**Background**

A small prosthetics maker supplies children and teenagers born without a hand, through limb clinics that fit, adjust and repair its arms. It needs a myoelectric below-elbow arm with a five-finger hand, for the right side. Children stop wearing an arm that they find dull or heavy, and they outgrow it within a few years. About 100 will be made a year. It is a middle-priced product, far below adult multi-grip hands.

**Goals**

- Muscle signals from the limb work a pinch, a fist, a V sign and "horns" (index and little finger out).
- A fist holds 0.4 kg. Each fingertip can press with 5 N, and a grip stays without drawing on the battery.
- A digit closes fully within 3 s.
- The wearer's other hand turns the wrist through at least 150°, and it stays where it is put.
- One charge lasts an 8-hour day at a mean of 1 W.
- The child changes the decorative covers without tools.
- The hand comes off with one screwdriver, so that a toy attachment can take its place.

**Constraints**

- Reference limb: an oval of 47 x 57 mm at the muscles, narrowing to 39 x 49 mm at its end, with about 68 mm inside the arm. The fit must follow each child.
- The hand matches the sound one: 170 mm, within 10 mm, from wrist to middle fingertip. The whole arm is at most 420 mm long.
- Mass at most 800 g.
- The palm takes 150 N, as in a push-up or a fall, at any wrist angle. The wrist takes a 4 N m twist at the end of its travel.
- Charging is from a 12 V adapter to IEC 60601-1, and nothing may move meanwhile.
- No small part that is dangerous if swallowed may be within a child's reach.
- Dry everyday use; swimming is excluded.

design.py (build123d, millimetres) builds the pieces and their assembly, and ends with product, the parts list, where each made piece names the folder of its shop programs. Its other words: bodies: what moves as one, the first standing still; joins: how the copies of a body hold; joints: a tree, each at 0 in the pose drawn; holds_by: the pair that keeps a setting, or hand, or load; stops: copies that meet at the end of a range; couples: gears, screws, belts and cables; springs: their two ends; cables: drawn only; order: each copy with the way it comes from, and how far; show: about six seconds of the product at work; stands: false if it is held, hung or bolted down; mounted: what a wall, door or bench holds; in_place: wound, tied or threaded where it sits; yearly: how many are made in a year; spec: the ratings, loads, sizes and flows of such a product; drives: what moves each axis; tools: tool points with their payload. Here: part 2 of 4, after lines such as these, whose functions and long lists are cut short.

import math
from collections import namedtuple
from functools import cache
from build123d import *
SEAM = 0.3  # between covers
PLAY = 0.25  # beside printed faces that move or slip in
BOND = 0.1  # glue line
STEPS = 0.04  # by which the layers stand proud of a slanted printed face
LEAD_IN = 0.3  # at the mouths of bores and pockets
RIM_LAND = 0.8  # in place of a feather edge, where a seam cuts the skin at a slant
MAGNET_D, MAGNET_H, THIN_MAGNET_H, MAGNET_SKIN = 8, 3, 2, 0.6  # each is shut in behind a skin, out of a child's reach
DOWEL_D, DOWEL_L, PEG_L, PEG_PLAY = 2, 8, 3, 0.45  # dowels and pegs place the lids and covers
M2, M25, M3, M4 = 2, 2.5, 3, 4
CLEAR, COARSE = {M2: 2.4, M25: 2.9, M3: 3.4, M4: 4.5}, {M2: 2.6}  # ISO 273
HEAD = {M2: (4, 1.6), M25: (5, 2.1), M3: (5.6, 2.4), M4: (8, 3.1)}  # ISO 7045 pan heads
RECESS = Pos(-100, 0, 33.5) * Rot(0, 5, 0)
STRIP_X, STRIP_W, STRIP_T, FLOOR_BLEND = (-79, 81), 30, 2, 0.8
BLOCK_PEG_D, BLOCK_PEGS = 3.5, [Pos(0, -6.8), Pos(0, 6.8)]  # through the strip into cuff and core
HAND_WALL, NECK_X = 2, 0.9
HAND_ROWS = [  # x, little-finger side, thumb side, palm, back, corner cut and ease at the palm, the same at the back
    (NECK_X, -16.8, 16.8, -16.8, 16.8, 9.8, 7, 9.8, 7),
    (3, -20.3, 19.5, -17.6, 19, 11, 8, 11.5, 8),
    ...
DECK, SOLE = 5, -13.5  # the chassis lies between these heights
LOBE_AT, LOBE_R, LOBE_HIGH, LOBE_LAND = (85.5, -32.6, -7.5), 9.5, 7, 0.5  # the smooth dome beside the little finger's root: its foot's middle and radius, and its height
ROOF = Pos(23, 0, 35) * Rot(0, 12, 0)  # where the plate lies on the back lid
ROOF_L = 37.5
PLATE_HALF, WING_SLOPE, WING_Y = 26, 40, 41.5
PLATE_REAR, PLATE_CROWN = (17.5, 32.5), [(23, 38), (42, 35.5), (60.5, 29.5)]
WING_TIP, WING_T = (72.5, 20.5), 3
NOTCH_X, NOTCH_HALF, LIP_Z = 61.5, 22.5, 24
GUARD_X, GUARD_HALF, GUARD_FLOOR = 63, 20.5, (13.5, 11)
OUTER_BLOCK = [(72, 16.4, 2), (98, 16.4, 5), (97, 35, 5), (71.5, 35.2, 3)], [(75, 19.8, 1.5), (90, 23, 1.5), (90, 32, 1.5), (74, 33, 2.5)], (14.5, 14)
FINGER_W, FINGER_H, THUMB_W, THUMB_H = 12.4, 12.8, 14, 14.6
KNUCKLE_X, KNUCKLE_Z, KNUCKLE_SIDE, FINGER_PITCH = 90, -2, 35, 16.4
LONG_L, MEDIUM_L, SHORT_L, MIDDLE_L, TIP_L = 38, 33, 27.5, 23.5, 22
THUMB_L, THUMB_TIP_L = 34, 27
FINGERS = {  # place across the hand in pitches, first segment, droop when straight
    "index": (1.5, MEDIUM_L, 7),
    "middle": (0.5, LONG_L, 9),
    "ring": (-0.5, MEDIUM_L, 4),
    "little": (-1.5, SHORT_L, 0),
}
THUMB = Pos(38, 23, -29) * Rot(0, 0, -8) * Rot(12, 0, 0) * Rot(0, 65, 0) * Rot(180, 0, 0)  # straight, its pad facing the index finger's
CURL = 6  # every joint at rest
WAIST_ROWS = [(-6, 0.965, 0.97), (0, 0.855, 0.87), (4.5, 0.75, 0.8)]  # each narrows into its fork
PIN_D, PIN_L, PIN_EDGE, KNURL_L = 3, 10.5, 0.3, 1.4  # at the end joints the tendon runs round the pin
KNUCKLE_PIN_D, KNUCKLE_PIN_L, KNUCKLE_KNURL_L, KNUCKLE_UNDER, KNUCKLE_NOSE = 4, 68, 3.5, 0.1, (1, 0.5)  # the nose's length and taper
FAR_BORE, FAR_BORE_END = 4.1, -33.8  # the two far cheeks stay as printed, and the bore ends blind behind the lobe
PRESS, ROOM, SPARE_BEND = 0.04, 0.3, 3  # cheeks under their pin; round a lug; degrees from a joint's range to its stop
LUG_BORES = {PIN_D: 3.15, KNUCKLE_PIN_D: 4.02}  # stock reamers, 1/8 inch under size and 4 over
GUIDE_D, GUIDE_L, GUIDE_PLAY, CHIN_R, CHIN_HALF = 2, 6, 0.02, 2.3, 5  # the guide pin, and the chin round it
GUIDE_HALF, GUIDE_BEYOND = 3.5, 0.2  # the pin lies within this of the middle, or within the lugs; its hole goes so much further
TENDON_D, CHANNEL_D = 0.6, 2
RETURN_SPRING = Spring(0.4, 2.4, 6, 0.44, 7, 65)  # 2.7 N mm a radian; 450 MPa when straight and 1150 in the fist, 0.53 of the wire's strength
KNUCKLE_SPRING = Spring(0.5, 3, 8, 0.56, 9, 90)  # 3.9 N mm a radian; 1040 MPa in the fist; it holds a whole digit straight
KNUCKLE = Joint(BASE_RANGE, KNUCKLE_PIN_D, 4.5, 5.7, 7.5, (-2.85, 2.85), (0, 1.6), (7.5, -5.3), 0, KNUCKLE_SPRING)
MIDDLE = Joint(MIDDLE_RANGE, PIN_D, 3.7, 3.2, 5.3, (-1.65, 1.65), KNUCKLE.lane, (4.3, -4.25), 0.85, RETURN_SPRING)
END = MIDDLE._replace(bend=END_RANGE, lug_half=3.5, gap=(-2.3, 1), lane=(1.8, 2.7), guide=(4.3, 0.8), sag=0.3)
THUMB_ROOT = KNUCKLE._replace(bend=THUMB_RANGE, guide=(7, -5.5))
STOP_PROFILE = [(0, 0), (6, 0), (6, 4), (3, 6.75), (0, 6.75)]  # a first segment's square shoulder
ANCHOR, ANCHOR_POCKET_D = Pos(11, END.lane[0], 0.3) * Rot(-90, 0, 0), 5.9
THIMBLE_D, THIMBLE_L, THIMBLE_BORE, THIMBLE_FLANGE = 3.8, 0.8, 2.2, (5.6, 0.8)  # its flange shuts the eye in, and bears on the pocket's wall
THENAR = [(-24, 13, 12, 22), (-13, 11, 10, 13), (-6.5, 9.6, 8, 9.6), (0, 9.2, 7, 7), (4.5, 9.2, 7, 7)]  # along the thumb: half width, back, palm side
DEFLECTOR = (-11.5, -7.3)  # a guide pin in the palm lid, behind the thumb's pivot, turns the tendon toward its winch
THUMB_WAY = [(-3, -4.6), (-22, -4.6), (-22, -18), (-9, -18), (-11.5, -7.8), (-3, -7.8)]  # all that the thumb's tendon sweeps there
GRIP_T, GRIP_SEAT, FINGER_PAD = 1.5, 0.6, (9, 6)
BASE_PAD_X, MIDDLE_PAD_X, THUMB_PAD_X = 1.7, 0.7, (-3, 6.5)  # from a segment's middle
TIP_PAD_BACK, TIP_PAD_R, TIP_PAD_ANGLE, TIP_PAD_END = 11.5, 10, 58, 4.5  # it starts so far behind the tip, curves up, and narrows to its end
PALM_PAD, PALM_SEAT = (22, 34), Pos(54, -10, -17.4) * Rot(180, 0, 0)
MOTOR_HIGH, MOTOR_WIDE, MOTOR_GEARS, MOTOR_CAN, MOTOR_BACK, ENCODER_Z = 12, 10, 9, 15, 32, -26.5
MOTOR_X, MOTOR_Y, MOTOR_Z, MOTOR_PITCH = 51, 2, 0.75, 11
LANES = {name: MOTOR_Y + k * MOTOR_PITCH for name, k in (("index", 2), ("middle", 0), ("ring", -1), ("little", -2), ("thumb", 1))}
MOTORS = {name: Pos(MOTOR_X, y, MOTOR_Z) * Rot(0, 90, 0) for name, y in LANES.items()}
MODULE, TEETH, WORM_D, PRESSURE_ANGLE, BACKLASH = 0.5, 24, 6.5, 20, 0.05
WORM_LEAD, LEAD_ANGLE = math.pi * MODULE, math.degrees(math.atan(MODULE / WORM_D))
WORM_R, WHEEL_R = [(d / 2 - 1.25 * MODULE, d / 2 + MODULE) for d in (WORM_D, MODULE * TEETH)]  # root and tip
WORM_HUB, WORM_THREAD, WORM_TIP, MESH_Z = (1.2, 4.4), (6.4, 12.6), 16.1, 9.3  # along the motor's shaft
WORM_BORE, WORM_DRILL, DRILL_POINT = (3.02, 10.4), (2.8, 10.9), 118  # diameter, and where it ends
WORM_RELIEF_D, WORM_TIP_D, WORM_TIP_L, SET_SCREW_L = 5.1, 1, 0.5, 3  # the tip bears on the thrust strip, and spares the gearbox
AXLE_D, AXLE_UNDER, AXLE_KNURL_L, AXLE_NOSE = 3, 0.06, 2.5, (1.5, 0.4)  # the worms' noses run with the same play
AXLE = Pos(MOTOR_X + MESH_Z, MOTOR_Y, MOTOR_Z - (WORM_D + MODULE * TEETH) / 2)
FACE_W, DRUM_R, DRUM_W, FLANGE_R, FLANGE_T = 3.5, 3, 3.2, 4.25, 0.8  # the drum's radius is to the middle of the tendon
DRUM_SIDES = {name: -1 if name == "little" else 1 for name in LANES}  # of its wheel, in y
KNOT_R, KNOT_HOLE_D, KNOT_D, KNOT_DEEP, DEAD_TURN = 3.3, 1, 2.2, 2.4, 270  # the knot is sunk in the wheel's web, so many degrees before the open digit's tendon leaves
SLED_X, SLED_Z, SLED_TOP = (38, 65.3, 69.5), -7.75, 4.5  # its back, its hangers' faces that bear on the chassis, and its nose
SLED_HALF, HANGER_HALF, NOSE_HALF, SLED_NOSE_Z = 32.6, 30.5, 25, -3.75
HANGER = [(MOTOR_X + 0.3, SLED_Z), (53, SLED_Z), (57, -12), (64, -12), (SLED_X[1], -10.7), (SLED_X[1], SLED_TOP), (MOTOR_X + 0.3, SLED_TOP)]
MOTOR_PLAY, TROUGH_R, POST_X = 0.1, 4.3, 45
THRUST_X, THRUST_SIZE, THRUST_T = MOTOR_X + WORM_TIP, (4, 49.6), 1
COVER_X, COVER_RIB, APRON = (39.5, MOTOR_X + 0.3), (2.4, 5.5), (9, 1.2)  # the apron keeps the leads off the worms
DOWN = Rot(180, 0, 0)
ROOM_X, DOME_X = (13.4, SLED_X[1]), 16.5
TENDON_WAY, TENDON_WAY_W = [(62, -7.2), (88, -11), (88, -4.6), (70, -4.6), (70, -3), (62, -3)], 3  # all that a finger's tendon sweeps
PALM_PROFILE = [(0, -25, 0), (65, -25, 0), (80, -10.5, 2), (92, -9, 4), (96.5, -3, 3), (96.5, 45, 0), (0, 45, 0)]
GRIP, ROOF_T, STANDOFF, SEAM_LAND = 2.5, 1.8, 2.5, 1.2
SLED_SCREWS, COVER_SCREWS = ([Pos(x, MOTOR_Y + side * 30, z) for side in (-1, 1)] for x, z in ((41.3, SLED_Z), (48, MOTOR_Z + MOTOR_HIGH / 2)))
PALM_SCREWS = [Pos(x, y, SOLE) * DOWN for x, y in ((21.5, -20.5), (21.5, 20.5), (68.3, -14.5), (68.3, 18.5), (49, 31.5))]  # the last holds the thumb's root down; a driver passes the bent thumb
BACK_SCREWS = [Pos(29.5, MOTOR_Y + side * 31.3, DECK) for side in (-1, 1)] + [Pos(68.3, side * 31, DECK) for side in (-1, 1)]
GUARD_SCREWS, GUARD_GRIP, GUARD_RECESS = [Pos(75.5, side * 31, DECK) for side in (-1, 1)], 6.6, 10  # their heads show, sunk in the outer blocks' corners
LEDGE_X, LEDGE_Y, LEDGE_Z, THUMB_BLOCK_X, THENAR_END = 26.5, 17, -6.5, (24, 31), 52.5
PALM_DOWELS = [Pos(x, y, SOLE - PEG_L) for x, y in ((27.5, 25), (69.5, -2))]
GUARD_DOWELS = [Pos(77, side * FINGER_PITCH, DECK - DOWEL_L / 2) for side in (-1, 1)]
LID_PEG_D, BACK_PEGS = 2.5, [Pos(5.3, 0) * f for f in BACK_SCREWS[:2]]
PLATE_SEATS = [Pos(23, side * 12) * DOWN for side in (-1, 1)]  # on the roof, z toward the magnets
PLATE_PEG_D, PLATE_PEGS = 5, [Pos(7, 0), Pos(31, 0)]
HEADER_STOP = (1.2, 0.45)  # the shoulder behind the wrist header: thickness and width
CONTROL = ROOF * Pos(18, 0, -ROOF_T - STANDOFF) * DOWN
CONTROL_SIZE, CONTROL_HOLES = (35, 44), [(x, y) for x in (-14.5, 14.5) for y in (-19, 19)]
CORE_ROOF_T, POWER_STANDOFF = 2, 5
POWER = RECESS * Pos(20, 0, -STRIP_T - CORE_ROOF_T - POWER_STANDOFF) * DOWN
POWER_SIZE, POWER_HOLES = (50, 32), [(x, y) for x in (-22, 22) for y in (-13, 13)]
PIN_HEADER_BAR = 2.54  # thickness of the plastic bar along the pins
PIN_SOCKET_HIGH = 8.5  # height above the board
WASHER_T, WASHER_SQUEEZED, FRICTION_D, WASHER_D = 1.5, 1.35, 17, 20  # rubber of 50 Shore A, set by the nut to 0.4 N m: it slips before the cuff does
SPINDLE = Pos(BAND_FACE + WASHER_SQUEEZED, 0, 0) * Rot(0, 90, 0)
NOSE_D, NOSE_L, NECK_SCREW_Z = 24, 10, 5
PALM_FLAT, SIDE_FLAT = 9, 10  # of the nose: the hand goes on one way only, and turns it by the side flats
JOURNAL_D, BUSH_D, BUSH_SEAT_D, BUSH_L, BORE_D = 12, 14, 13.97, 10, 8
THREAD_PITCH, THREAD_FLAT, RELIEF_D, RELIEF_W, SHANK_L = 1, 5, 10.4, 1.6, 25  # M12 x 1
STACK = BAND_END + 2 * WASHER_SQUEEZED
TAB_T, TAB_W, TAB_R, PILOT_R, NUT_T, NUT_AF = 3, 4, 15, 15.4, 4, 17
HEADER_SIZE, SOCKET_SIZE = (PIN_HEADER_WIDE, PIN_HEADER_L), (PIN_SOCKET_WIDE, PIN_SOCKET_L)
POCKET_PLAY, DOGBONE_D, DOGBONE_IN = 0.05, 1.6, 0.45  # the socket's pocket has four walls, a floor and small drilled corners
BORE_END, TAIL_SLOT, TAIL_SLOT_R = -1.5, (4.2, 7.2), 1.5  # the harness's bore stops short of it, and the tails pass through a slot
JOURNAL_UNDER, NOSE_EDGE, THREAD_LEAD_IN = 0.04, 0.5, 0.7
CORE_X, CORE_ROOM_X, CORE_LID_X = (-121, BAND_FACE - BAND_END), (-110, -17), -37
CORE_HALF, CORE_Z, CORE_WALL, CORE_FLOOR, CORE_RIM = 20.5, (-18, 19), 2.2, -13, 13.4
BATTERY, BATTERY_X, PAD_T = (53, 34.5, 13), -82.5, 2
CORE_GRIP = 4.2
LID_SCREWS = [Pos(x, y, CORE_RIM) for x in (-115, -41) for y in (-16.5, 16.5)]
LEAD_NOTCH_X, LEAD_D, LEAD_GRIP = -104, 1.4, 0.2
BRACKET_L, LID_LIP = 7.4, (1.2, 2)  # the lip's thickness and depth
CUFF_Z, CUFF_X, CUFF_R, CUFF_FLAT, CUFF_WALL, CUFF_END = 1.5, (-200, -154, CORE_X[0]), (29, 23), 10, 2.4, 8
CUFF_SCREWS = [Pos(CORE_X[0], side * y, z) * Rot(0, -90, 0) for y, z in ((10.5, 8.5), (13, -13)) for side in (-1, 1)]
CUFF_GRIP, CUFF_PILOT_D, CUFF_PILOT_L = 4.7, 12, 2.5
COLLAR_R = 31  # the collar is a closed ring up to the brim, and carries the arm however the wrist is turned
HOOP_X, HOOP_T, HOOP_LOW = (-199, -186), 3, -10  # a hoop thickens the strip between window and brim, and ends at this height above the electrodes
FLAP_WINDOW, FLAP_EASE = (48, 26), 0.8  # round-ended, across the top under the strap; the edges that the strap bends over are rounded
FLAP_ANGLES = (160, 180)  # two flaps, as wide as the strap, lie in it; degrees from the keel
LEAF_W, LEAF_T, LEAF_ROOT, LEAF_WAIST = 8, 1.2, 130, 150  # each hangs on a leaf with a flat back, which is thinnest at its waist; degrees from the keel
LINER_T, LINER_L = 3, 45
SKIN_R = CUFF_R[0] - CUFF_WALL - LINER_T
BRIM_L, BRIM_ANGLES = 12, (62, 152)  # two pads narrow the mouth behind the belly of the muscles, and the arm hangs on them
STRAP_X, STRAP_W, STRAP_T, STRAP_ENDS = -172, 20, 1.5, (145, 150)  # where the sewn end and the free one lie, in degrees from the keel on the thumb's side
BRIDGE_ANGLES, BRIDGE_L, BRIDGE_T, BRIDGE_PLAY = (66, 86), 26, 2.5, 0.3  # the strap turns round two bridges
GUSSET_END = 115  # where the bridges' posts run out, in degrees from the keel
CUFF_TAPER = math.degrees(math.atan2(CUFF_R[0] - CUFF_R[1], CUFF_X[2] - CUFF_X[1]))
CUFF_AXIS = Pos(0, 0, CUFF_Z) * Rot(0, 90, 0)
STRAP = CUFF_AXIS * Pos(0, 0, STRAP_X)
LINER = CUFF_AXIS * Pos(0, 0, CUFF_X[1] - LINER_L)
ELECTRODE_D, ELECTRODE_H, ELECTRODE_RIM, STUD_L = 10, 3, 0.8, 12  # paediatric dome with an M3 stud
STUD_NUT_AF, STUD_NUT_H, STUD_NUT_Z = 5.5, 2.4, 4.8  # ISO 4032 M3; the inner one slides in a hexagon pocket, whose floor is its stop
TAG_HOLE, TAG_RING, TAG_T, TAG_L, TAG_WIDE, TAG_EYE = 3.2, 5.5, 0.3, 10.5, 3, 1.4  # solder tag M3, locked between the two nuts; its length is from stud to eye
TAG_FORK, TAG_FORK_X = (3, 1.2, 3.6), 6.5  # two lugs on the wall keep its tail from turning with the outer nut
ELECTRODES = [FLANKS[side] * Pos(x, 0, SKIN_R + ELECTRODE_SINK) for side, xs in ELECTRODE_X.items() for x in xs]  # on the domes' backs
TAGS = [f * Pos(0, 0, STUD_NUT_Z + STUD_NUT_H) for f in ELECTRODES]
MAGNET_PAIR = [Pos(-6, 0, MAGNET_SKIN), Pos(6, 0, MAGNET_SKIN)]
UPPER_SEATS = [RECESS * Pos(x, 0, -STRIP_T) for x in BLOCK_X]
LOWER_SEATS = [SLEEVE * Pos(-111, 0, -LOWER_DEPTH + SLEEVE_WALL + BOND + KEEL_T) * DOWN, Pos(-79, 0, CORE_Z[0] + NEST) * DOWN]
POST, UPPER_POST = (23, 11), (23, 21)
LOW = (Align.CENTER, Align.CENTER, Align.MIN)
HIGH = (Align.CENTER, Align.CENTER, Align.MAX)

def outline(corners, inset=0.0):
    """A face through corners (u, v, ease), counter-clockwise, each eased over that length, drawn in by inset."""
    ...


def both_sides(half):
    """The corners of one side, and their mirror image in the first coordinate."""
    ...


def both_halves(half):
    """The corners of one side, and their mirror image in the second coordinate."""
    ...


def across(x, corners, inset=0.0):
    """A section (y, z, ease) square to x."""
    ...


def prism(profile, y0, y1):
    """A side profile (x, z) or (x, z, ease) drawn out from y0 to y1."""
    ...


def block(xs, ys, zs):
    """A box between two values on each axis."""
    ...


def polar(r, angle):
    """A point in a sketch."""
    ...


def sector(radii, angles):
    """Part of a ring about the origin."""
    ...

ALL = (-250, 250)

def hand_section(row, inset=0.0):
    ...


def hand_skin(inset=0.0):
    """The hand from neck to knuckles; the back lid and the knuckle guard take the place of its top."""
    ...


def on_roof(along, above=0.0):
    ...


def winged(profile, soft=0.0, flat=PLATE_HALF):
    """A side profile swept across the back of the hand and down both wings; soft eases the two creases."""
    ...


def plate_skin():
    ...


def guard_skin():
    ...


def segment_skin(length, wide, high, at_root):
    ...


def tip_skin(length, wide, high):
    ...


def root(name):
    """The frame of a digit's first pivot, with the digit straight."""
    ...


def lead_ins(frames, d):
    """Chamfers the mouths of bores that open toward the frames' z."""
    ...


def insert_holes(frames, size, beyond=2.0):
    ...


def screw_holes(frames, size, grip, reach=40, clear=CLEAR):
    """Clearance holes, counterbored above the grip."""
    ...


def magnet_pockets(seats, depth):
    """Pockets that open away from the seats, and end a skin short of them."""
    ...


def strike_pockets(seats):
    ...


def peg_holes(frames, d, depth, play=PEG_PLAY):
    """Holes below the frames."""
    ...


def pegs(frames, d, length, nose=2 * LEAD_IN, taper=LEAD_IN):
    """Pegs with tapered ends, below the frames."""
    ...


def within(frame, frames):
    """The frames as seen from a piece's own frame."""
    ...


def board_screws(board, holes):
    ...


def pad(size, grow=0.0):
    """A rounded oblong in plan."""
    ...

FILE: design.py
@cache
def make_core_lid():
    """Its roof bears the recess strip, and the power board hangs under it."""
    arm = RECESS.inverse()
    section = both_sides([(CORE_HALF, -40, 0), (CORE_HALF, -STRIP_T - 4, 1.5), (CORE_HALF - 4, -STRIP_T, 0)])
    ends = (CORE_X[0] + SEAM, CORE_LID_X - SEAM)
    with BuildPart() as lid:
        extrude(across(-30, section), 110, dir=(1, 0, 0))
        add(arm * block(ends, ALL, (CORE_RIM + STEPS, 60)), mode=Mode.INTERSECT)
        with BuildPart(mode=Mode.PRIVATE) as room:
            extrude(across(-30, section, CORE_ROOF_T), 110, dir=(1, 0, 0))
            add(arm * block((ends[0] + CORE_ROOF_T, ends[1] - CORE_ROOF_T), ALL, (0, 60)), mode=Mode.INTERSECT)
            with Locations(*within(RECESS, LID_SCREWS)):
                Box(8.6, 8.6, 60, mode=Mode.SUBTRACT)
            with Locations(*within(RECESS, board_screws(POWER, POWER_HOLES))):
                Cylinder(3, 10, align=HIGH, mode=Mode.SUBTRACT)
            extrude(arm * UPPER_SEATS[1] * pad((POST[0], 2 * CORE_HALF)), -PEG_L - 1.2, mode=Mode.SUBTRACT)  # cross rib behind the sleeve's seat
        add(room.part, mode=Mode.SUBTRACT)
        inner, (thick, deep) = CORE_HALF - CORE_WALL - PLAY, LID_LIP
        lip = [(inner - thick, CORE_RIM - deep), (inner - LEAD_IN, CORE_RIM - deep), (inner, CORE_RIM - deep + LEAD_IN), (inner, CORE_RIM + STEPS), (CORE_HALF - 1, CORE_RIM + STEPS),
               (CORE_HALF - 1, CORE_RIM + 4), (inner - thick, CORE_RIM + 1)]
        for side in (-1, 1):  # lips between the core's end wall and its brackets
            start = CORE_ROOM_X[0] + PLAY
            extrude(arm * across(start, [(side * y, z, 0) for y, z in lip][::side]), LID_SCREWS[2].position.X - BRACKET_L / 2 - PLAY - start)
        add(arm * block((CORE_LID_X - 5, CORE_LID_X), (-11, 11), (0, CORE_Z[1] - CORE_WALL)), mode=Mode.SUBTRACT)  # way for the wrist harness
        add(arm * block((LEAD_NOTCH_X - 2, LEAD_NOTCH_X + 2), ALL, (0, CORE_RIM + LEAD_D - LEAD_GRIP)), mode=Mode.SUBTRACT)  # grips the electrode leads
        screw_holes(within(RECESS, LID_SCREWS), M25, CORE_GRIP)
        with Locations(*within(RECESS, [f * Pos(0, math.copysign(3, f.position.Y), CORE_GRIP) for f in LID_SCREWS])):
            Box(HEAD[M25][0] + 0.6, 6, 30, align=LOW, mode=Mode.SUBTRACT)
        insert_holes(within(RECESS, board_screws(POWER, POWER_HOLES)), M2, 0.5)
        strike_pockets(within(RECESS, UPPER_SEATS[1:]))
        peg_holes(within(RECESS, [UPPER_SEATS[1] * f for f in BLOCK_PEGS]), BLOCK_PEG_D, PEG_L + 0.3)
    return lid.part


def oval(*rows):
    """A loft through the cuff's sections (z, radius), with x toward the keel."""
    with BuildPart() as body:
        for z, r in rows:
            with BuildSketch(Plane.XY.offset(z)):
                SlotCenterToCenter(CUFF_FLAT, 2 * r, rotation=90)
        loft(ruled=True)
    return body.part


def half_round(side):
    """The centre of one of the cuff's half rounds."""
    return Pos(0, side * CUFF_FLAT / 2)


def cuff_body(inset=0.0):
    (x0, x1, x2), (r0, r1) = CUFF_X, CUFF_R
    end = CUFF_END if inset > 0 else 0
    return CUFF_AXIS * oval((x0, r0 - inset), (x1, r0 - inset), (x2 - end, r1 - inset + end * math.tan(math.radians(CUFF_TAPER))))


def cuff_collar(grow=0.0):
    """Its extra thickness runs out along the cone."""
    (x0, x1, x2), r = CUFF_X, COLLAR_R + grow
    return CUFF_AXIS * oval((x0, r), (x1, r), (x2, CUFF_R[1] + grow))


@cache
def make_cuff():
    """The socket, printed to each child's limb: a closed collar carries the arm, and the strap draws two flaps onto the limb."""
    x2, bore, under = CUFF_X[2], CUFF_R[0] - CUFF_WALL, COLLAR_R + STRAP_T + BRIDGE_PLAY
    with BuildPart() as cuff:
        add(cuff_collar())
        extrude(UPPER_SEATS[0] * pad(UPPER_POST), -12)
        extrude(LOWER_SEATS[0] * pad(POST), -12)
        add(cuff_body(CUFF_WALL), mode=Mode.SUBTRACT)
        fillet(cuff.faces().sort_by(Axis.X)[0].edges(), 0.5)
        with BuildSketch(Plane(Pos(STRAP_X, 0, CUFF_Z))):
            SlotOverall(*FLAP_WINDOW, rotation=90)
        extrude(amount=2 * COLLAR_R, mode=Mode.SUBTRACT)
        fillet(cuff.edges(Select.NEW), FLAP_EASE)
        with BuildPart(mode=Mode.PRIVATE) as hoop:
            add(CUFF_AXIS * oval(*[(x, COLLAR_R + HOOP_T) for x in HOOP_X]))
            add(CUFF_AXIS * oval(*[(x, COLLAR_R - 0.5) for x in HOOP_X]), mode=Mode.SUBTRACT)
            add(block(ALL, ALL, (HOOP_LOW, 60)), mode=Mode.INTERSECT)
        add(hoop.part)
        for side in (1, -1):
            with BuildPart(mode=Mode.PRIVATE) as flap:
                extrude(sector((bore, COLLAR_R), sorted((side * LEAF_ROOT, side * FLAP_ANGLES[0]))), LEAF_W / 2, both=True)
                split(bisect_by=Plane(Rot(0, 0, side * LEAF_WAIST) * Pos(bore + LEAF_T, 0) * Rot(0, -90, 0)))
                extrude(sector((bore, COLLAR_R), sorted(side * a for a in FLAP_ANGLES)), STRAP_W / 2, both=True)
                fillet(flap.edges().filter_by(Axis.Z).sort_by_distance((0, 0, 0))[-2:], FLAP_EASE)
            with BuildPart(mode=Mode.PRIVATE) as gussets:  # the bridge's posts run out toward the flap
                with BuildSketch():
                    Polygon(*[polar(COLLAR_R - 1, side * BRIDGE_ANGLES[1]), polar(under + BRIDGE_T, side * BRIDGE_ANGLES[1]), polar(COLLAR_R - 0.5, side * GUSSET_END)][::side], align=None)
                extrude(amount=BRIDGE_L / 2, both=True)
                Cylinder(2 * under, STRAP_W + 2 * BRIDGE_PLAY, mode=Mode.SUBTRACT)
            with BuildPart(mode=Mode.PRIVATE) as bridge:
                extrude(sector((COLLAR_R - 0.5, under + BRIDGE_T), sorted(side * a for a in BRIDGE_ANGLES)), BRIDGE_L / 2, both=True)
                Cylinder(under, STRAP_W + 2 * BRIDGE_PLAY, mode=Mode.SUBTRACT)
                add(gussets.part)
                fillet(bridge.edges().filter_by(Axis.Z).sort_by_distance((*polar(under + BRIDGE_T, side * BRIDGE_ANGLES[0]), 0))[0], 0.8)
            add([STRAP * half_round(side) * feature.part for feature in (flap, bridge)])
        with Locations(*ELECTRODES):
            Cylinder(CLEAR[M3] / 2, STUD_L, align=LOW, mode=Mode.SUBTRACT)
        with BuildSketch(*[Plane(f * Pos(0, 0, STUD_NUT_Z)) for f in ELECTRODES]):  # the inner nuts' pockets
            RegularPolygon(STUD_NUT_AF / 2 + PLAY, 6, major_radius=False)
        extrude(amount=2 * STUD_NUT_H, mode=Mode.SUBTRACT)
        with Locations(*[f * Pos(TAG_FORK_X, side * ((TAG_WIDE + TAG_FORK[1]) / 2 + PLAY)) for f in TAGS for side in (1, -1)]):
            Box(*TAG_FORK)
        peg_holes([Pos(x2, 0, CUFF_Z) * Rot(0, 90, 0)], CUFF_PILOT_D, CUFF_PILOT_L + 0.5, 0.3)
        screw_holes(CUFF_SCREWS, M4, CUFF_GRIP, 4)
        strike_pockets([UPPER_SEATS[0], LOWER_SEATS[0]])
        peg_holes([UPPER_SEATS[0] * f for f in BLOCK_PEGS], BLOCK_PEG_D, PEG_L + 0.3)
    return cuff.part


def cone_liner_radius(z, inset=0.0):
    return CUFF_R[0] - CUFF_WALL - inset / math.cos(math.radians(CUFF_TAPER)) - z * math.tan(math.radians(CUFF_TAPER))


CONE_L = CUFF_X[2] - CUFF_END - CUFF_X[1]


@cache
def make_cone_liner():
    """Pads the cone from the collar to the end pad."""
    ends = (0, CONE_L - LINER_T)
    with BuildPart() as liner:
        add(oval(*[(z, cone_liner_radius(z)) for z in ends]))
        add(oval(*[(z, cone_liner_radius(z, LINER_T)) for z in ends]), mode=Mode.SUBTRACT)
    return liner.part


@cache
def make_cuff_liner():
    with BuildPart() as liner:
        with BuildSketch():
            SlotCenterToCenter(CUFF_FLAT, 2 * (SKIN_R + LINER_T), rotation=90)
            SlotCenterToCenter(CUFF_FLAT, 2 * SKIN_R, rotation=90, mode=Mode.SUBTRACT)
            Rectangle(2 * CUFF_R[0], CUFF_FLAT, align=(Align.MAX, Align.CENTER), mode=Mode.SUBTRACT)
        extrude(amount=LINER_L)
        with Locations(*within(LINER, ELECTRODES)):
            Cylinder(CLEAR[M3] / 2, 2 * LINER_T, mode=Mode.SUBTRACT)
    return liner.part


@cache
def make_brim_pad():
    with BuildPart() as foam:
        extrude(sector((SKIN_R - LINER_T, SKIN_R), (0, BRIM_ANGLES[1] - BRIM_ANGLES[0])), BRIM_L, dir=(0, 0, 1))
    return foam.part


@cache
def make_end_pad():
    """It covers the cuff's screws, and is peeled off to reach them."""
    with BuildPart() as foam:
        with BuildSketch():
            SlotCenterToCenter(CUFF_FLAT, 2 * round(cone_liner_radius(CONE_L) - BOND, 1), rotation=90)
        extrude(amount=LINER_T)
    return foam.part


@cache
def make_battery_pad():
    with BuildPart() as foam:
        with BuildSketch():
            RectangleRounded(BATTERY[0] - 2, BATTERY[1] - 2, 3)
        extrude(amount=PAD_T)
    return foam.part


# Wrist

def pocket_corners():
    return [(x * (SOCKET_SIZE[0] / 2 + POCKET_PLAY - DOGBONE_IN), y * (SOCKET_SIZE[1] / 2 + POCKET_PLAY - DOGBONE_IN)) for x in (-1, 1) for y in (-1, 1)]


@cache
def make_wrist_spindle():
    r, run, nose, edge, journal = JOURNAL_D / 2, (JOURNAL_D - JOURNAL_UNDER) / 2, NOSE_D / 2, NOSE_EDGE, STACK - RELIEF_W
    with BuildPart() as spindle:
        with BuildSketch(Plane.XZ):
            Polygon((0, -SHANK_L), (r - THREAD_LEAD_IN, -SHANK_L), (r, THREAD_LEAD_IN - SHANK_L), (r, -STACK), (RELIEF_D / 2, -STACK), (RELIEF_D / 2, -journal),
                    (run, -journal), (run, 0), (nose, 0), (nose, NOSE_L - edge), (nose - edge, NOSE_L), (0, NOSE_L), align=None)
        revolve(axis=Axis.Z)
        with Locations((0, 0, BORE_END)):
            Cylinder(BORE_D / 2, SHANK_L, align=HIGH, mode=Mode.SUBTRACT)
            Cone(BORE_D / 2, 0, BORE_D / 2 * math.tan(math.radians(20)), align=LOW, mode=Mode.SUBTRACT)  # the drill's point
        add(block((PALM_FLAT, 20), ALL, (-1, 20)), mode=Mode.SUBTRACT)  # the neck screw draws it to the chassis
        for side in (-1, 1):
            add(block(ALL, sorted((side * SIDE_FLAT, side * 20)), (-1, 20)), mode=Mode.SUBTRACT)  # turned by the hand
            add(block(sorted((side * THREAD_FLAT, side * 20)), ALL, (-30, 0.5 - STACK)), mode=Mode.SUBTRACT)  # drives the stop washer
        with BuildSketch(Plane.XY.offset(NOSE_L)):
            Rectangle(*[size + 2 * POCKET_PLAY for size in SOCKET_SIZE])
            with Locations(*pocket_corners()):
                Circle(DOGBONE_D / 2)
        extrude(amount=-PIN_SOCKET_HIGH, mode=Mode.SUBTRACT)
        with BuildSketch(Plane.XY.offset(BORE_END)):
            RectangleRounded(*TAIL_SLOT, TAIL_SLOT_R)
        extrude(amount=NOSE_L, mode=Mode.SUBTRACT)
        with Locations(Pos(0, 0, NECK_SCREW_Z) * Rot(0, 90, 0)):
            Cylinder(M3 / 2, nose, align=LOW, mode=Mode.SUBTRACT)
    return spindle.part


@cache
def make_friction_washer():
    with BuildPart() as washer:
        with BuildSketch():
            Circle(FRICTION_D / 2)
            Circle(JOURNAL_D / 2 + 0.2, mode=Mode.SUBTRACT)
        extrude(amount=WASHER_T)
    return washer.part


@cache
def make_stop_washer():
    with BuildPart() as washer:
        with BuildSketch():
            Circle(WASHER_D / 2)
            Rectangle(TAB_R - 0.2, TAB_W, align=(Align.MAX, Align.CENTER))
            with BuildSketch(mode=Mode.SUBTRACT):
                Circle(JOURNAL_D / 2 + 0.1)
                Rectangle(2 * THREAD_FLAT + 0.2, 20, mode=Mode.INTERSECT)
        extrude(amount=TAB_T)
    return washer.part


# Finger joints: what a fork's end and a lugged end lose, about their pivot

def pivot_cylinder(radius, y0, y1):
    return Solid.make_cylinder(radius, y1 - y0, Plane((0, y0, 0), z_dir=(0, 1, 0)))


def beyond_pivot(joint, way, y0, y1):
    """The room past a pivot: a butt stop on the back, and half of the bend's wedge on the palm side."""
    back = -way * 7.5 * math.tan(math.radians((joint.bend + SPARE_BEND) / 2))
    return prism([(0, 0), (back, -7.5), (back, -20), (way * 15, -20), (way * 15, 12), (-way * 2.6, 12), (0, joint.stop)][::way], y0, y1)


def leg_slot(joint, way):
    """A funnel for one leg of the spring, which bears on its roof."""
    top, end = joint.spring.r + joint.spring.wire / 2, joint.spring.leg + 0.7
    return prism([(way * 1.5, top - 2.6), (way * end, top - 1), (way * end, top), (way * 1.5, top)][::way], joint.gap[0] - 0.2, joint.gap[1] + 0.2)


def chin(joint, y0, y1, grow=0.0):
    """What carries the guide pin."""
    x, z = joint.guide
    with BuildPart() as part:
        with BuildSketch(Plane.XZ.offset(-y0)):
            SlotCenterPoint((x / 2, z / 2), (x, z), 2 * (CHIN_R + grow))
        extrude(amount=y0 - y1)
    return part.part


def guide_half(joint):
    return min(joint.lug_half, GUIDE_HALF)


@cache
def fork_room(joint, y0=-12, y1=12):
    half = joint.lug_half + PLAY
    with BuildPart() as room:
        add(beyond_pivot(joint, 1, y0, y1))
        add(pivot_cylinder(joint.lug_r, y0, y1), mode=Mode.SUBTRACT)
        add(pivot_cylinder(joint.lug_r + ROOM, -half, half))
        add(Rot(0, joint.bend + SPARE_BEND, 0) * chin(joint, -half, half, ROOM))
        add(leg_slot(joint, -1))
        add(pivot_cylinder((joint.pin - PRESS) / 2, y0, y1))
    return room.part


@cache
def lug_room(joint):
    (x, z), half = joint.guide, joint.lug_half
    top = z + GUIDE_D / 2 + TENDON_D + 0.45
    low = min(top, -TENDON_D)
    with BuildPart() as room:
        add(beyond_pivot(joint, -1, -12, 12))
        for ys in ((-half, joint.gap[0]), (joint.gap[1], half)):
            add(pivot_cylinder(joint.lug_r, *ys), mode=Mode.SUBTRACT)
            add(chin(joint, *ys), mode=Mode.SUBTRACT)
        add(Pos(x, 0, z) * pivot_cylinder(CHIN_R, *joint.gap), mode=Mode.SUBTRACT)
        for ys in ((half, 12), (-12, -half)):
            add(pivot_cylinder(joint.lug_r + ROOM, *ys))
        add(pivot_cylinder(joint.spring.r + 1.6 * joint.spring.wire, *joint.gap))  # cradles the coil until the pin is in
        add(leg_slot(joint, 1))
        add(prism([(-6, -12), (x + 1.4, -12), (x + 1.4, z), (x + 2.6, z), (x + 2.6, top), (x - 1.4, top), (x - 2.8, low), (-6, low)], *joint.lane))
        add(pivot_cylinder(LUG_BORES[joint.pin] / 2, -12, 12))
        add(Pos(x, 0, z) * pivot_cylinder((GUIDE_D + GUIDE_PLAY) / 2, -guide_half(joint) - GUIDE_BEYOND, 12))
    return room.part


def channel(start, end, d=CHANNEL_D):
    start, end = Vector(start), Vector(end)
    return Solid.make_cylinder(d / 2, (end - start).length, Plane(start, z_dir=end - start))


def over_guide(joint, ahead=0.0):
    """The tendon's middle as it leaves a guide pin."""
    return Vector(joint.guide[0] + ahead, sum(joint.lane) / 2, joint.guide[1] + (GUIDE_D + TENDON_D) / 2)


def under_pivot(joint):
    """The tendon's middle as it passes the pivot of a straight joint."""
    return Vector(0, sum(joint.lane) / 2, -(PIN_D + TENDON_D) / 2 if joint == END else over_guide(joint).Z)


def pad_seats(length, high, places):
    """Frames under a segment's pads, z toward the palm."""
    return [Pos(length / 2 + x, 0, GRIP_SEAT - high / 2) * DOWN for x in places]


def segment(length, wide, high, first, second, pads):
    """A segment with the lugs of one joint behind, and the fork of the next in front."""
    reach, at_root = min(first.lug_half, CHIN_HALF), first in (KNUCKLE, THUMB_ROOT)
    with BuildPart() as part:
        add(segment_skin(length, wide, high, at_root))
        add(chin(first, -reach, reach))
        if at_root:
            add(prism(STOP_PROFILE, -first.lug_half, first.lug_half))
            add(pivot_cylinder(first.lug_r, -first.lug_half, first.lug_half))
        add(lug_room(first), mode=Mode.SUBTRACT)
        add(Pos(length, 0, 0) * fork_room(second), mode=Mode.SUBTRACT)
        lead_ins([Pos(length, wide / 2 * WAIST_ROWS[1][1], 0) * Rot(-90, 0, 0)], PIN_D)
        add(channel(over_guide(first, 2.2), under_pivot(second) + (length, 0, -second.sag)), mode=Mode.SUBTRACT)  # the taut tendon touches steel only
        with Locations(*pad_seats(length, high, pads)):
            Box(FINGER_PAD[0] + 2 * BOND, wide, 3, align=LOW, mode=Mode.SUBTRACT)
    return part.part


def tip_roll(length, high):
    """The axis that a tip's pad curves about, x toward the pad's start."""
    return Plane((length - TIP_PAD_BACK, 0, GRIP_SEAT - high / 2 + TIP_PAD_R), x_dir=(0, 0, -1), z_dir=(0, -1, 0)).location


def rolled(radii):
    """A tip's pad, or its seat."""
    reach = (TIP_PAD_R + GRIP_T) * math.sin(math.radians(TIP_PAD_ANGLE))
    with BuildPart() as part:
        extrude(sector(radii, (0, TIP_PAD_ANGLE)), FINGER_PAD[1], both=True)
        extrude(across(0, both_halves([(0, FINGER_PAD[1] / 2, 0), (reach, TIP_PAD_END / 2, 0)])), 2 * TIP_PAD_R, dir=(1, 0, 0), mode=Mode.INTERSECT)
    return part.part


def tip(length, wide, high):
    roll, guide, (x, _, z), r = tip_roll(length, high), over_guide(END, GUIDE_D / 2), ANCHOR.position, ANCHOR_POCKET_D / 2 - LEAD_IN
    throat = [(guide.X, z - r), (x, z - r), (x, z + r), (guide.X, guide.Z + TENDON_D)]
    with BuildPart() as part:
        add(tip_skin(length, wide, high))
        add(roll * rolled((TIP_PAD_R - 3, TIP_PAD_R)))
        extrude(roll * sector((TIP_PAD_R, TIP_PAD_R + 4), (-0.5, TIP_PAD_ANGLE + 0.5)), wide, both=True, mode=Mode.SUBTRACT)
        add(lug_room(END), mode=Mode.SUBTRACT)
        add(prism(throat, *END.lane), mode=Mode.SUBTRACT)  # the eye passes from the guide pin to the thimble
        with Locations(ANCHOR):
            Cylinder(ANCHOR_POCKET_D / 2, wide, align=LOW, mode=Mode.SUBTRACT)
        insert_holes([ANCHOR], M2, 1)
    return part.part


@cache
def make_tendon_thimble():
    flange, thick = THIMBLE_FLANGE
    with BuildPart() as thimble:
        with BuildSketch(Plane.XZ):
            Polygon((THIMBLE_BORE / 2, 0), (THIMBLE_D / 2, 0), (THIMBLE_D / 2, THIMBLE_L), (flange / 2, THIMBLE_L), (flange / 2, THIMBLE_L + thick), (THIMBLE_BORE / 2, THIMBLE_L + thick), align=None)
        revolve(axis=Axis.Z)
    return thimble.part


@cache
def make_long_finger_base():
    return segment(LONG_L, FINGER_W, FINGER_H, KNUCKLE, MIDDLE, [BASE_PAD_X])


@cache
def make_medium_finger_base():
    return segment(MEDIUM_L, FINGER_W, FINGER_H, KNUCKLE, MIDDLE, [BASE_PAD_X])


@cache
def make_short_finger_base():
    return segment(SHORT_L, FINGER_W, FINGER_H, KNUCKLE, MIDDLE, [BASE_PAD_X])


@cache
def make_finger_middle():
    return segment(MIDDLE_L, FINGER_W, FINGER_H, MIDDLE, END, [MIDDLE_PAD_X])


@cache
def make_finger_tip():
    return tip(TIP_L, FINGER_W, FINGER_H)


@cache
def make_thumb_base():
    return segment(THUMB_L, THUMB_W, THUMB_H, THUMB_ROOT, END, THUMB_PAD_X)


@cache
def make_thumb_tip():
    return tip(THUMB_TIP_L, THUMB_W, THUMB_H)


def flat_pad(size):
    with BuildPart() as rubber:
        extrude(pad(size), GRIP_T)
    return rubber.part


@cache
def make_finger_pad():
    return flat_pad(FINGER_PAD)


@cache
def make_palm_pad():
    return flat_pad(PALM_PAD)


@cache
def make_tip_pad():
    return rolled((TIP_PAD_R, TIP_PAD_R + GRIP_T))


def spring_path(spring):
    """The wire's middle, about the y axis: the fork's leg, the coil, and the lugs' leg."""
    height = spring.pitch * (spring.turns + CURL / 360)
    coil = Edge.make_helix(spring.pitch, height, spring.r).moved(Plane((0, -height / 2, 0), x_dir=(0, 0, 1), z_dir=(0, 1, 0)).location)
    return [Edge.make_line(coil @ 0 - (coil % 0) * spring.leg, coil @ 0), coil, Edge.make_line(coil @ 1, coil @ 1 + (coil % 1) * spring.leg)]


def wound(spring):
    with BuildPart() as part:
        for path in spring_path(spring):
            with BuildSketch(Plane(path @ 0, z_dir=path % 0)):
                Circle(spring.wire / 2)
            sweep(path=path, is_frenet=True)
    return part.part


@cache
def make_return_spring():
    return wound(RETURN_SPRING)


@cache
def make_knuckle_spring():
    return wound(KNUCKLE_SPRING)


# Hand

def wheel_place(name):
    """A winch wheel, z toward its drum, turned so that the open digit's tendon lies three quarters of a turn round it."""
    side, leaves = DRUM_SIDES[name], 180 if name == "thumb" else 0
    return Pos(AXLE.position.X, LANES[name], AXLE.position.Z) * Rot(0, leaves - DEAD_TURN - 90, 0) * Rot(-90 * side, 0, 0)


def tendon_start(name):
    """The fingers' tendons leave the tops of their drums forward, the thumb's the bottom backward: all thrust their worms forward."""
    return Vector(AXLE.position.X, LANES[name] + DRUM_SIDES[name] * (FACE_W + DRUM_W) / 2, AXLE.position.Z + (-DRUM_R if name == "thumb" else DRUM_R))

def tendon_run(name):
    """An upright frame whose x follows a finger's tendon from its drum."""
    start = tendon_start(name)
    run = (root(name) * Pos(over_guide(KNUCKLE))).position - start
    return Pos(start.X, start.Y) * Rot(0, 0, math.degrees(math.atan2(run.Y, run.X)))


def both_of(half):
    """From one side of the middle motor to the other."""
    return MOTOR_Y - half, MOTOR_Y + half


@cache
def hand_room():
    return hand_skin(HAND_WALL) & block(ROOM_X, ALL, ALL)


def nose_socket(grow=0.0):
    """The section that takes the spindle's nose."""
    r, palm = NOSE_D / 2 + 0.1 + grow, PALM_FLAT + 0.05 + grow
    with BuildSketch() as socket:
        Circle(r)
        with Locations((palm, 0)):
            Rectangle(palm + r + 0.3, 2 * (SIDE_FLAT + grow) + PLAY, align=(Align.MAX, Align.CENTER), mode=Mode.INTERSECT)
    return socket.face()


def lobe():
    """Half an ellipsoid about z, on a short land."""
    with BuildPart() as dome:
        with BuildSketch(Plane.XZ):
            Ellipse(LOBE_R, LOBE_HIGH)
            Rectangle(2 * LOBE_R, 2 * LOBE_HIGH, align=(Align.MIN, Align.MIN), mode=Mode.INTERSECT)
            Rectangle(LOBE_R, LOBE_LAND, align=(Align.MIN, Align.MAX))
        revolve(axis=Axis.Z)
    return dome.part


@cache
def make_hand_chassis():
    """Neck, side walls and finger roots, open to the back and to the palm."""
    lanes, wheel_room = 2 * FINGER_PITCH - 0.9, (SLED_X[1] - 1, AXLE.position.X + WHEEL_R[1] + 2 * PLAY)
    with BuildPart() as chassis:
        add(hand_skin())
        add(prism(PALM_PROFILE, *ALL), mode=Mode.INTERSECT)
        add(block(ALL, ALL, (-40, SOLE)), mode=Mode.SUBTRACT)
        add(Pos(LOBE_AT) * Rot(90, 0, 0) * lobe())
        with BuildPart(mode=Mode.PRIVATE) as back:  # the dome's rim keeps a land in place of a feather edge
            add(block((DOME_X - 1.5, 120), ALL, (DECK, 60)))
            extrude(hand_section(next(row for row in HAND_ROWS if row[0] == DOME_X), 0.5), 3, dir=(-1, 0, 0), mode=Mode.SUBTRACT)
        add(back.part, mode=Mode.SUBTRACT)
        with BuildPart(mode=Mode.PRIVATE) as room:
            add(hand_room())
            for ys in ((-40, -LEDGE_Y), (LEDGE_Y, 40)):  # ledges for the palm lid's screws
                add(block((0, LEDGE_X), ys, (-40, LEDGE_Z)), mode=Mode.SUBTRACT)
            add(block(THUMB_BLOCK_X, (LEDGE_Y, 40), (-40, LEDGE_Z)), mode=Mode.SUBTRACT)  # backs the thumb's root
            face = ROOM_X[0] + HEADER_STOP[0]
            add(prism([(ROOM_X[0] - 1, -7), (face, -4.2), (face, 4.2), (ROOM_X[0] - 1, 4.2)], -5.5, 5.5), mode=Mode.SUBTRACT)  # backs the wrist header
            for f, seat, end in zip(BACK_SCREWS, SLED_SCREWS, (POST_X, THENAR_END)):  # a pillar for the back lid, and a shelf for the sled
                x, y, _ = f.position
                add(block((x - 3.3, SLED_X[0] - PLAY), sorted((y - math.copysign(3.2, y), 2 * y)), (-40, DECK)), mode=Mode.SUBTRACT)
                add(block((x, end), sorted((seat.position.Y - math.copysign(4, y), 2 * y)), (-40, SLED_Z)), mode=Mode.SUBTRACT)
            extrude((room.part & block(ALL, ALL, (SOLE + RIM_LAND, 60))).faces().sort_by(Axis.Z)[0], 2 * RIM_LAND)
        add(room.part, mode=Mode.SUBTRACT)
        add(block((SLED_X[0], SLED_X[2] + PLAY), both_of(NOSE_HALF + PLAY), (SLED_NOSE_Z, 60)), mode=Mode.SUBTRACT)  # takes the sled's nose
        for y in LANES.values():
            add(block(wheel_room, (y - FACE_W / 2 - 2 * PLAY, y + FACE_W / 2 + 2 * PLAY), ALL), mode=Mode.SUBTRACT)
        for name, (lane, _, _) in FINGERS.items():
            y = lane * FINGER_PITCH
            add(root(name) * fork_room(KNUCKLE, max(-FINGER_PITCH / 2, -lanes - y), min(FINGER_PITCH / 2, lanes - y)), mode=Mode.SUBTRACT)
            add(tendon_run(name) * Pos(-tendon_start(name).X, 0) * prism(TENDON_WAY, -TENDON_WAY_W / 2, TENDON_WAY_W / 2), mode=Mode.SUBTRACT)
            add(block(wheel_room, sorted((LANES[name], tendon_start(name).Y)), (-40, TENDON_WAY[-1][1])), mode=Mode.SUBTRACT)  # opens the wheel's room into the tendon's way
        add(Pos(KNUCKLE_X, 0, KNUCKLE_Z) * pivot_cylinder((KNUCKLE_PIN_D - PRESS) / 2, -FINGER_PITCH / 2, 50), mode=Mode.SUBTRACT)
        add(Pos(KNUCKLE_X, 0, KNUCKLE_Z) * pivot_cylinder(FAR_BORE / 2, FAR_BORE_END, -FINGER_PITCH / 2), mode=Mode.SUBTRACT)
        lead_ins([Pos(KNUCKLE_X, KNUCKLE_SIDE, KNUCKLE_Z) * Rot(-90, 0, 0)], KNUCKLE_PIN_D)
        extrude(SPINDLE * nose_socket(), NOSE_L, mode=Mode.SUBTRACT)
        loft([SPINDLE * nose_socket(LEAD_IN + 0.1), SPINDLE * Pos(0, 0, LEAD_IN + 0.2) * nose_socket(-0.1)], ruled=True, mode=Mode.SUBTRACT)
        with Locations(SPINDLE):
            Box(*[size + 2 * BOND for size in HEADER_SIZE], NOSE_L + PIN_HEADER_BAR, align=LOW, mode=Mode.SUBTRACT)
            Box(*[size - 2 * HEADER_STOP[1] for size in HEADER_SIZE], NOSE_L + 5, align=LOW, mode=Mode.SUBTRACT)
        with Locations(neck_screw()):
            Cylinder(CLEAR[M3] / 2, -SOLE, mode=Mode.SUBTRACT)
        insert_holes(SLED_SCREWS + PALM_SCREWS + BACK_SCREWS + GUARD_SCREWS, M2, 1.5)
        peg_holes([f * Pos(0, 0, PEG_L) * DOWN for f in PALM_DOWELS], DOWEL_D, DOWEL_L - PEG_L, BOND)
        peg_holes([f * Pos(0, 0, DOWEL_L / 2) for f in GUARD_DOWELS], DOWEL_D, DOWEL_L / 2, BOND)
        peg_holes(BACK_PEGS, LID_PEG_D, PEG_L)
    return chassis.part


def neck_screw():
    """Under the head of the screw that holds the hand on the wrist."""
    return SPINDLE * Pos(-SOLE, 0, NECK_SCREW_Z) * Rot(0, 90, 0)


@cache
def make_palm_lid():
    """The palm, with the thumb's root."""
    with BuildPart() as thenar:
        loft([across(x, both_sides([(0.45 * w, -palm, 0.4 * w), (w, -0.45 * palm, 0.4 * w), (w, 0.42 * back, 0.4 * w), (0.42 * w, back, 0.4 * w)]))
              for x, w, back, palm in THENAR])
        add(fork_room(THUMB_ROOT), mode=Mode.SUBTRACT)
    with BuildPart() as lid:
        add(hand_skin())
        add(prism(PALM_PROFILE, *ALL), mode=Mode.INTERSECT)
        rim = (lid.part & block(ALL, ALL, (-60, SOLE - RIM_LAND))).faces().sort_by(Axis.Z)[-1]
        add(block(ALL, ALL, (SOLE - RIM_LAND, 60)), mode=Mode.SUBTRACT)
        extrude(rim, RIM_LAND)
        add(THUMB * thenar.part)
        add(block(ALL, ALL, (-60, SOLE)), mode=Mode.INTERSECT)
        with BuildPart(mode=Mode.PRIVATE) as room:
            add(hand_room())
            with Locations(*PALM_SCREWS[:2]):
                Cylinder(3.8, 20, mode=Mode.SUBTRACT)
            add(block((THUMB_BLOCK_X[0], THENAR_END), (LEDGE_Y - 7, 40), ALL), mode=Mode.SUBTRACT)
        add(room.part, mode=Mode.SUBTRACT)
        add(THUMB * prism(THUMB_WAY, THUMB_ROOT.lane[0] - ROOM, THUMB_ROOT.lane[1] + ROOM), mode=Mode.SUBTRACT)
        with BuildSketch(Plane(THUMB * Pos(DEFLECTOR[0], 0, DEFLECTOR[1]) * Rot(90, 0, 0))):  # the tendon draws the pin into its groove
            with Locations((-3, 0)):
                SlotCenterToCenter(6, GUIDE_D + BOND)
        extrude(amount=DOWEL_L / 2 + PLAY, both=True, mode=Mode.SUBTRACT)
        extrude(PALM_SEAT * pad(PALM_PAD, BOND), 1, mode=Mode.SUBTRACT)
        peg_holes([f * Pos(0, 0, PEG_L) for f in PALM_DOWELS], DOWEL_D, PEG_L + 0.3)
        screw_holes(PALM_SCREWS, M2, GRIP, 12)
        with Locations(neck_screw()):
            Cylinder(HEAD[M3][0] / 2 + 0.3, 20, mode=Mode.SUBTRACT)
    return lid.part


@cache
def make_back_lid():
    """The hump under the hand plate; the control board hangs under its roof."""
    arm, front = ROOF.inverse(), GUARD_X - SEAM
    (x0, z0), (x1, z1) = PLATE_REAR, WING_TIP
    roof = [(0, -20, 0), (x1, -20, 0), (x1, z1 - WING_T - 0.6, 0), (*on_roof(ROOF_L - 0.8), 0), (*on_roof(0.5), 0), (x0 - 5, z0 - WING_T - 5.5, 0), (0, 20, 0)]
    face = [(0, -10, 0), (front, -10, 0), (front, 17, 2), (NOTCH_X - 2, LIP_Z - 0.3, 0), (NOTCH_X - 2, 60, 0), (0, 60, 0)]
    hump = lambda wall: hand_skin(wall and HAND_WALL) & winged(outline(roof, wall), 0, PLATE_HALF - 0.9 - wall / 3) & extrude(Plane.XZ * outline(face, wall), 60, both=True, mode=Mode.PRIVATE)
    with BuildPart() as lid:
        add(arm * (hump(0) & block((DOME_X + SEAM, 100), ALL, (DECK, 60))))
        for side in (-1, 1):  # feet beside the knuckle guard
            add(arm * block((front - 1, OUTER_BLOCK[0][3][0] - SEAM), sorted((side * (GUARD_HALF + SEAM), side * 34)), (DECK, DECK + GRIP)))
        with BuildPart(mode=Mode.PRIVATE) as room:
            hollow = hump(ROOF_T) & Pos(SEAM_LAND, 0, 0) * hand_skin(HAND_WALL - 0.2)
            add(arm * hollow)
            mouth = (hollow & block((DOME_X + SEAM + SEAM_LAND, 100), ALL, ALL)).faces().sort_by(Axis.X)[0]
            extrude(arm * mouth, 2 * SEAM_LAND)  # a land in place of a feather edge
            with Locations(*within(ROOF, BACK_SCREWS[:2])):
                Box(7.4, 6.4, 80, mode=Mode.SUBTRACT)
            with Locations(*within(ROOF, BACK_PEGS)):
                Box(5, 6.4, 80, mode=Mode.SUBTRACT)
            with Locations(*within(ROOF, board_screws(CONTROL, CONTROL_HOLES))):
                Cylinder(3, 10, align=HIGH, mode=Mode.SUBTRACT)
            with Locations(*[seat * Pos(f.position.X, 0) for seat in PLATE_SEATS for f in MAGNET_PAIR]):
                Cylinder(MAGNET_D / 2 + 1.2, 2 * PEG_L, mode=Mode.SUBTRACT)
            with Locations(*PLATE_PEGS):
                Cylinder(PLATE_PEG_D / 2 + 1.5, 2 * PEG_L, mode=Mode.SUBTRACT)
        add(room.part, mode=Mode.SUBTRACT)
        screw_holes(within(ROOF, BACK_SCREWS), M2, GRIP, clear=COARSE)
        insert_holes(within(ROOF, board_screws(CONTROL, CONTROL_HOLES)), M2, 0.3)
        magnet_pockets(PLATE_SEATS, PEG_L)  # the board lies too close for a magnet to leave its pocket
        peg_holes(PLATE_PEGS, PLATE_PEG_D, PEG_L + 0.1)
        pegs(within(ROOF, BACK_PEGS), LID_PEG_D, PEG_L - 0.5)
    return lid.part


@cache
def make_knuckle_guard():
    r = HEAD[M2][0] / 2 + ROOM
    with BuildPart() as guard:
        add(guard_skin())
        with Locations(*GUARD_SCREWS):
            Cylinder(CLEAR[M2] / 2, 3 * GUARD_GRIP, mode=Mode.SUBTRACT)
        for f in GUARD_SCREWS:  # each head lies in a recess that is open to its block's rear and outer flank
            with BuildSketch(Plane(f * Pos(0, 0, GUARD_GRIP))):
                with Locations((r - GUARD_RECESS / 2, math.copysign(GUARD_RECESS / 2 - r, f.position.Y))):
                    RectangleRounded(GUARD_RECESS, GUARD_RECESS, r)
            extrude(amount=GUARD_RECESS, mode=Mode.SUBTRACT)
        peg_holes([f * Pos(0, 0, DOWEL_L / 2) * DOWN for f in GUARD_DOWELS], DOWEL_D, DOWEL_L / 2 + 0.3)
    return guard.part


@cache
def make_hand_plate():
    with BuildPart() as plate:
        add(plate_skin())
        strike_pockets([ROOF * seat for seat in PLATE_SEATS])
        pegs([ROOF * f * Pos(0, 0, 0.5) for f in PLATE_PEGS], PLATE_PEG_D, PEG_L + 0.5)
    return plate.part


@cache
def make_motor_sled():
    """Each motor drops in and slides forward until its worm's nose is in the sled's; the wheels come from below, between hangers that carry their axle."""
    axle, floor, wall = AXLE.position, MOTOR_Z - MOTOR_HIGH / 2, MOTOR_X + WORM_THREAD[1] + ROOM
    with BuildPart() as sled:
        add(block((SLED_X[0], COVER_X[1]), both_of(SLED_HALF), (SLED_Z, floor)))
        add(block((SLED_X[0], COVER_X[1]), both_of(2 * MOTOR_PITCH), (floor, SLED_TOP)))
        for f in COVER_SCREWS:
            add(block((POST_X, COVER_X[1]), sorted(MOTOR_Y + math.copysign(y, f.position.Y) for y in (2 * MOTOR_PITCH, SLED_HALF)), (floor, f.position.Z)))
        add(prism(HANGER, *both_of(HANGER_HALF)))
        add(block(SLED_X[1:], both_of(NOSE_HALF), (SLED_NOSE_Z, SLED_TOP)))
        for name, y in LANES.items():
            across_y = lambda a, b: sorted(y + DRUM_SIDES[name] * v for v in (a, b))
            add(block((0, COVER_X[1]), across_y(-MOTOR_WIDE / 2 - MOTOR_PLAY, MOTOR_WIDE / 2 + MOTOR_PLAY), (floor, 60)), mode=Mode.SUBTRACT)
            with BuildSketch(Plane.YZ.offset(MOTOR_X)):  # the worm's trough
                SlotCenterPoint((y, MOTOR_Z + 5), (y, MOTOR_Z), 2 * TROUGH_R)
            extrude(amount=wall - MOTOR_X, mode=Mode.SUBTRACT)
            # Rooms for wheel and drum; a slack tendon is too thick to pass between flange and sled
            wheel, drum = across_y(-FACE_W / 2 - PLAY, FACE_W / 2 + PLAY), across_y(0, FACE_W / 2 + DRUM_W + FLANGE_T + PLAY)
            for r, ys, top in ((WHEEL_R[1] + 2 * PLAY, wheel, MOTOR_Z), (FLANGE_R + PLAY, drum, axle.Z)):
                add(Pos(axle.X, 0, axle.Z) * pivot_cylinder(r, *ys), mode=Mode.SUBTRACT)
                add(block((axle.X - r, axle.X), ys, (-20, top)), mode=Mode.SUBTRACT)
                add(block((axle.X, SLED_X[2]), ys, (-20, axle.Z + FLANGE_R + PLAY)), mode=Mode.SUBTRACT)
            with Locations(MOTORS[name]):
                Cylinder(AXLE_D / 2, 2 * WORM_TIP, align=LOW, mode=Mode.SUBTRACT)
            lead_ins([Pos(wall, y, MOTOR_Z) * Rot(0, -90, 0)], AXLE_D)
        add(block((THRUST_X - PLAY, THRUST_X + THRUST_T), ALL, [MOTOR_Z + side * (THRUST_SIZE[0] + PLAY) / 2 for side in (-1, 1)]), mode=Mode.SUBTRACT)
        add(AXLE * pivot_cylinder((AXLE_D - PRESS) / 2, *ALL), mode=Mode.SUBTRACT)
        lead_ins([AXLE * Pos(0, HANGER_HALF) * Rot(-90, 0, 0)], AXLE_D)
        screw_holes(SLED_SCREWS, M2, GRIP)
        insert_holes(COVER_SCREWS, M2)
    return sled.part


@cache
def make_motor_cover():
    """It holds the gearboxes down, and its teeth stand behind their corners."""
    top, (rear, front) = COVER_SCREWS[0].position.Z, COVER_X
    motors, back = both_of(2 * MOTOR_PITCH + MOTOR_WIDE / 2), MOTOR_X - MOTOR_GEARS - MOTOR_PLAY
    with BuildPart() as cover:
        add(block(COVER_X, motors, (top, top + GRIP)))
        add(block((POST_X, front), both_of(SLED_HALF), (top, top + GRIP)))
        add(block((front, front + COVER_RIB[0]), motors, (top, top + GRIP + COVER_RIB[1])))
        add(block((front, front + APRON[0]), motors, (top, top + APRON[1])))
        add(block((rear, back), motors, (SLED_TOP + PLAY, top)))
        with Locations(*[f * Pos(0, 0, back - MOTOR_X) for f in MOTORS.values()]):
            Cylinder(MOTOR_HIGH / 2 + PLAY, MOTOR_CAN, align=HIGH, mode=Mode.SUBTRACT)
        screw_holes(COVER_SCREWS, M2, GRIP)
    return cover.part


@cache
def make_thrust_strip():
    with BuildPart() as strip:
        with BuildSketch():
            RectangleRounded(*THRUST_SIZE, 1)
        extrude(amount=THRUST_T)
    return strip.part


def worm_groove(r):
    """Half of the groove's width at a radius."""
    return WORM_LEAD / 4 + (r - WORM_D / 2) * math.tan(math.radians(PRESSURE_ANGLE))


@cache
def make_worm():
    """Right-handed; a set screw in its hub bears on the shaft's flat."""
    (root, tip), (hub, neck), (start, end), nose = WORM_R, WORM_HUB, WORM_THREAD, (AXLE_D - AXLE_UNDER) / 2
    (bore, reamed), (drill, drilled), core = WORM_BORE, WORM_DRILL, WORM_RELIEF_D / 2
    with BuildPart(mode=Mode.PRIVATE) as turn:
        with BuildSketch(Plane.XZ):
            Polygon(*[(r, side * worm_groove(r)) for r, side in ((root, -1), (tip + ROOM, -1), (tip + ROOM, 1), (root, 1))], align=None)
        sweep(path=Edge.make_helix(WORM_LEAD, WORM_LEAD, WORM_D / 2), is_frenet=True)
    with BuildPart(mode=Mode.PRIVATE) as thread:
        with BuildSketch(Plane.YZ):  # both ends are chamfered to below the root
            Polygon((0, start), (core, start), (tip, start + tip - core), (tip, end - tip + core), (core, end), (0, end), align=None)
        revolve(axis=Axis.Z)
        for k in range(-3, 3):  # a ridge lies on -y where the wheel meshes
            add(Pos(0, 0, MESH_Z + (k - 0.25) * WORM_LEAD) * turn.part, mode=Mode.SUBTRACT)
    with BuildPart() as worm:
        with BuildSketch(Plane.XZ):
            Polygon((0, hub), (tip, hub), (tip, neck), (core, neck), (core, start), (nose, start),
                    (nose, WORM_TIP - WORM_TIP_L), (WORM_TIP_D / 2, WORM_TIP), (0, WORM_TIP), align=None)
        revolve(axis=Axis.Z)
        add(thread.part)
        with BuildSketch(Plane.XZ):  # the reamed bore, and the end of its drilled hole
            Polygon((0, hub), (bore / 2 + LEAD_IN, hub), (bore / 2, hub + LEAD_IN), (bore / 2, reamed), (drill / 2, reamed), (drill / 2, drilled),
                    (0, drilled + drill / 2 / math.tan(math.radians(DRILL_POINT / 2))), align=None)
        revolve(axis=Axis.Z, mode=Mode.SUBTRACT)
        with Locations(Pos(0, 0, sum(WORM_HUB) / 2) * Rot(-90, 0, 0)):
            Cylinder(M2 / 2, tip + 1, align=LOW, mode=Mode.SUBTRACT)
    return worm.part


def wheel_section():
    """Involute teeth, with a gap on x."""
    pitch, (root, tip), angle = MODULE * TEETH / 2, WHEEL_R, math.radians(PRESSURE_ANGLE)
    base, involute = pitch * math.cos(angle), lambda a: math.tan(a) - a
    half_gap = lambda r: math.degrees((WORM_LEAD / 2 + BACKLASH) / 2 / pitch - involute(angle) + involute(math.acos(min(1, base / r))))
    with BuildSketch() as teeth:
        with BuildLine():
            for k in range(TEETH):
                on = lambda r, side, step=0: Vector(r, 0).rotate(Axis.Z, (k + step) * 360 / TEETH + side * half_gap(r))
                ThreePointArc(on(tip, -1), on(pitch, -1), on(base, -1))
                Polyline(on(base, -1), on(root, -1), on(root, 1), on(base, 1))
                ThreePointArc(on(base, 1), on(pitch, 1), on(tip, 1))
                RadiusArc(on(tip, 1), on(tip, -1, 1), -tip)
        make_face()
    return teeth.face()


@cache
def make_winch_wheel():
    """The tendon passes from the drum through the web, and its knot lies sunk in the far face."""
    web, core = FACE_W / 2, DRUM_R - TENDON_D / 2
    twist, end = math.degrees(web * math.tan(math.radians(LEAD_ANGLE)) / (MODULE * TEETH / 2)), web + DRUM_W + FLANGE_T
    with BuildPart() as wheel:
        loft([Pos(0, 0, side * web) * Rot(0, 0, side * twist) * wheel_section() for side in (-1, 1)], ruled=True)
        with BuildSketch(Plane.XZ):
            Polygon((0, web), (core, web), (core, end - FLANGE_T), (FLANGE_R, end - FLANGE_T), (FLANGE_R, end), (0, end), align=None)
        revolve(axis=Axis.Z)
        Cylinder(AXLE_D / 2, 2 * end, mode=Mode.SUBTRACT)
        lead_ins([Pos(0, 0, end), Pos(0, 0, -web) * DOWN], AXLE_D)
        with Locations((KNOT_R, 0, -web)):
            Cylinder(KNOT_HOLE_D / 2, FACE_W, align=LOW, mode=Mode.SUBTRACT)
            Cylinder(KNOT_D / 2, KNOT_DEEP, align=LOW, mode=Mode.SUBTRACT)
    return wheel.part


@cache
def make_joint_pin():
    """Knurled at its upper end."""
    return make_rod(PIN_D, PIN_L, PIN_EDGE)
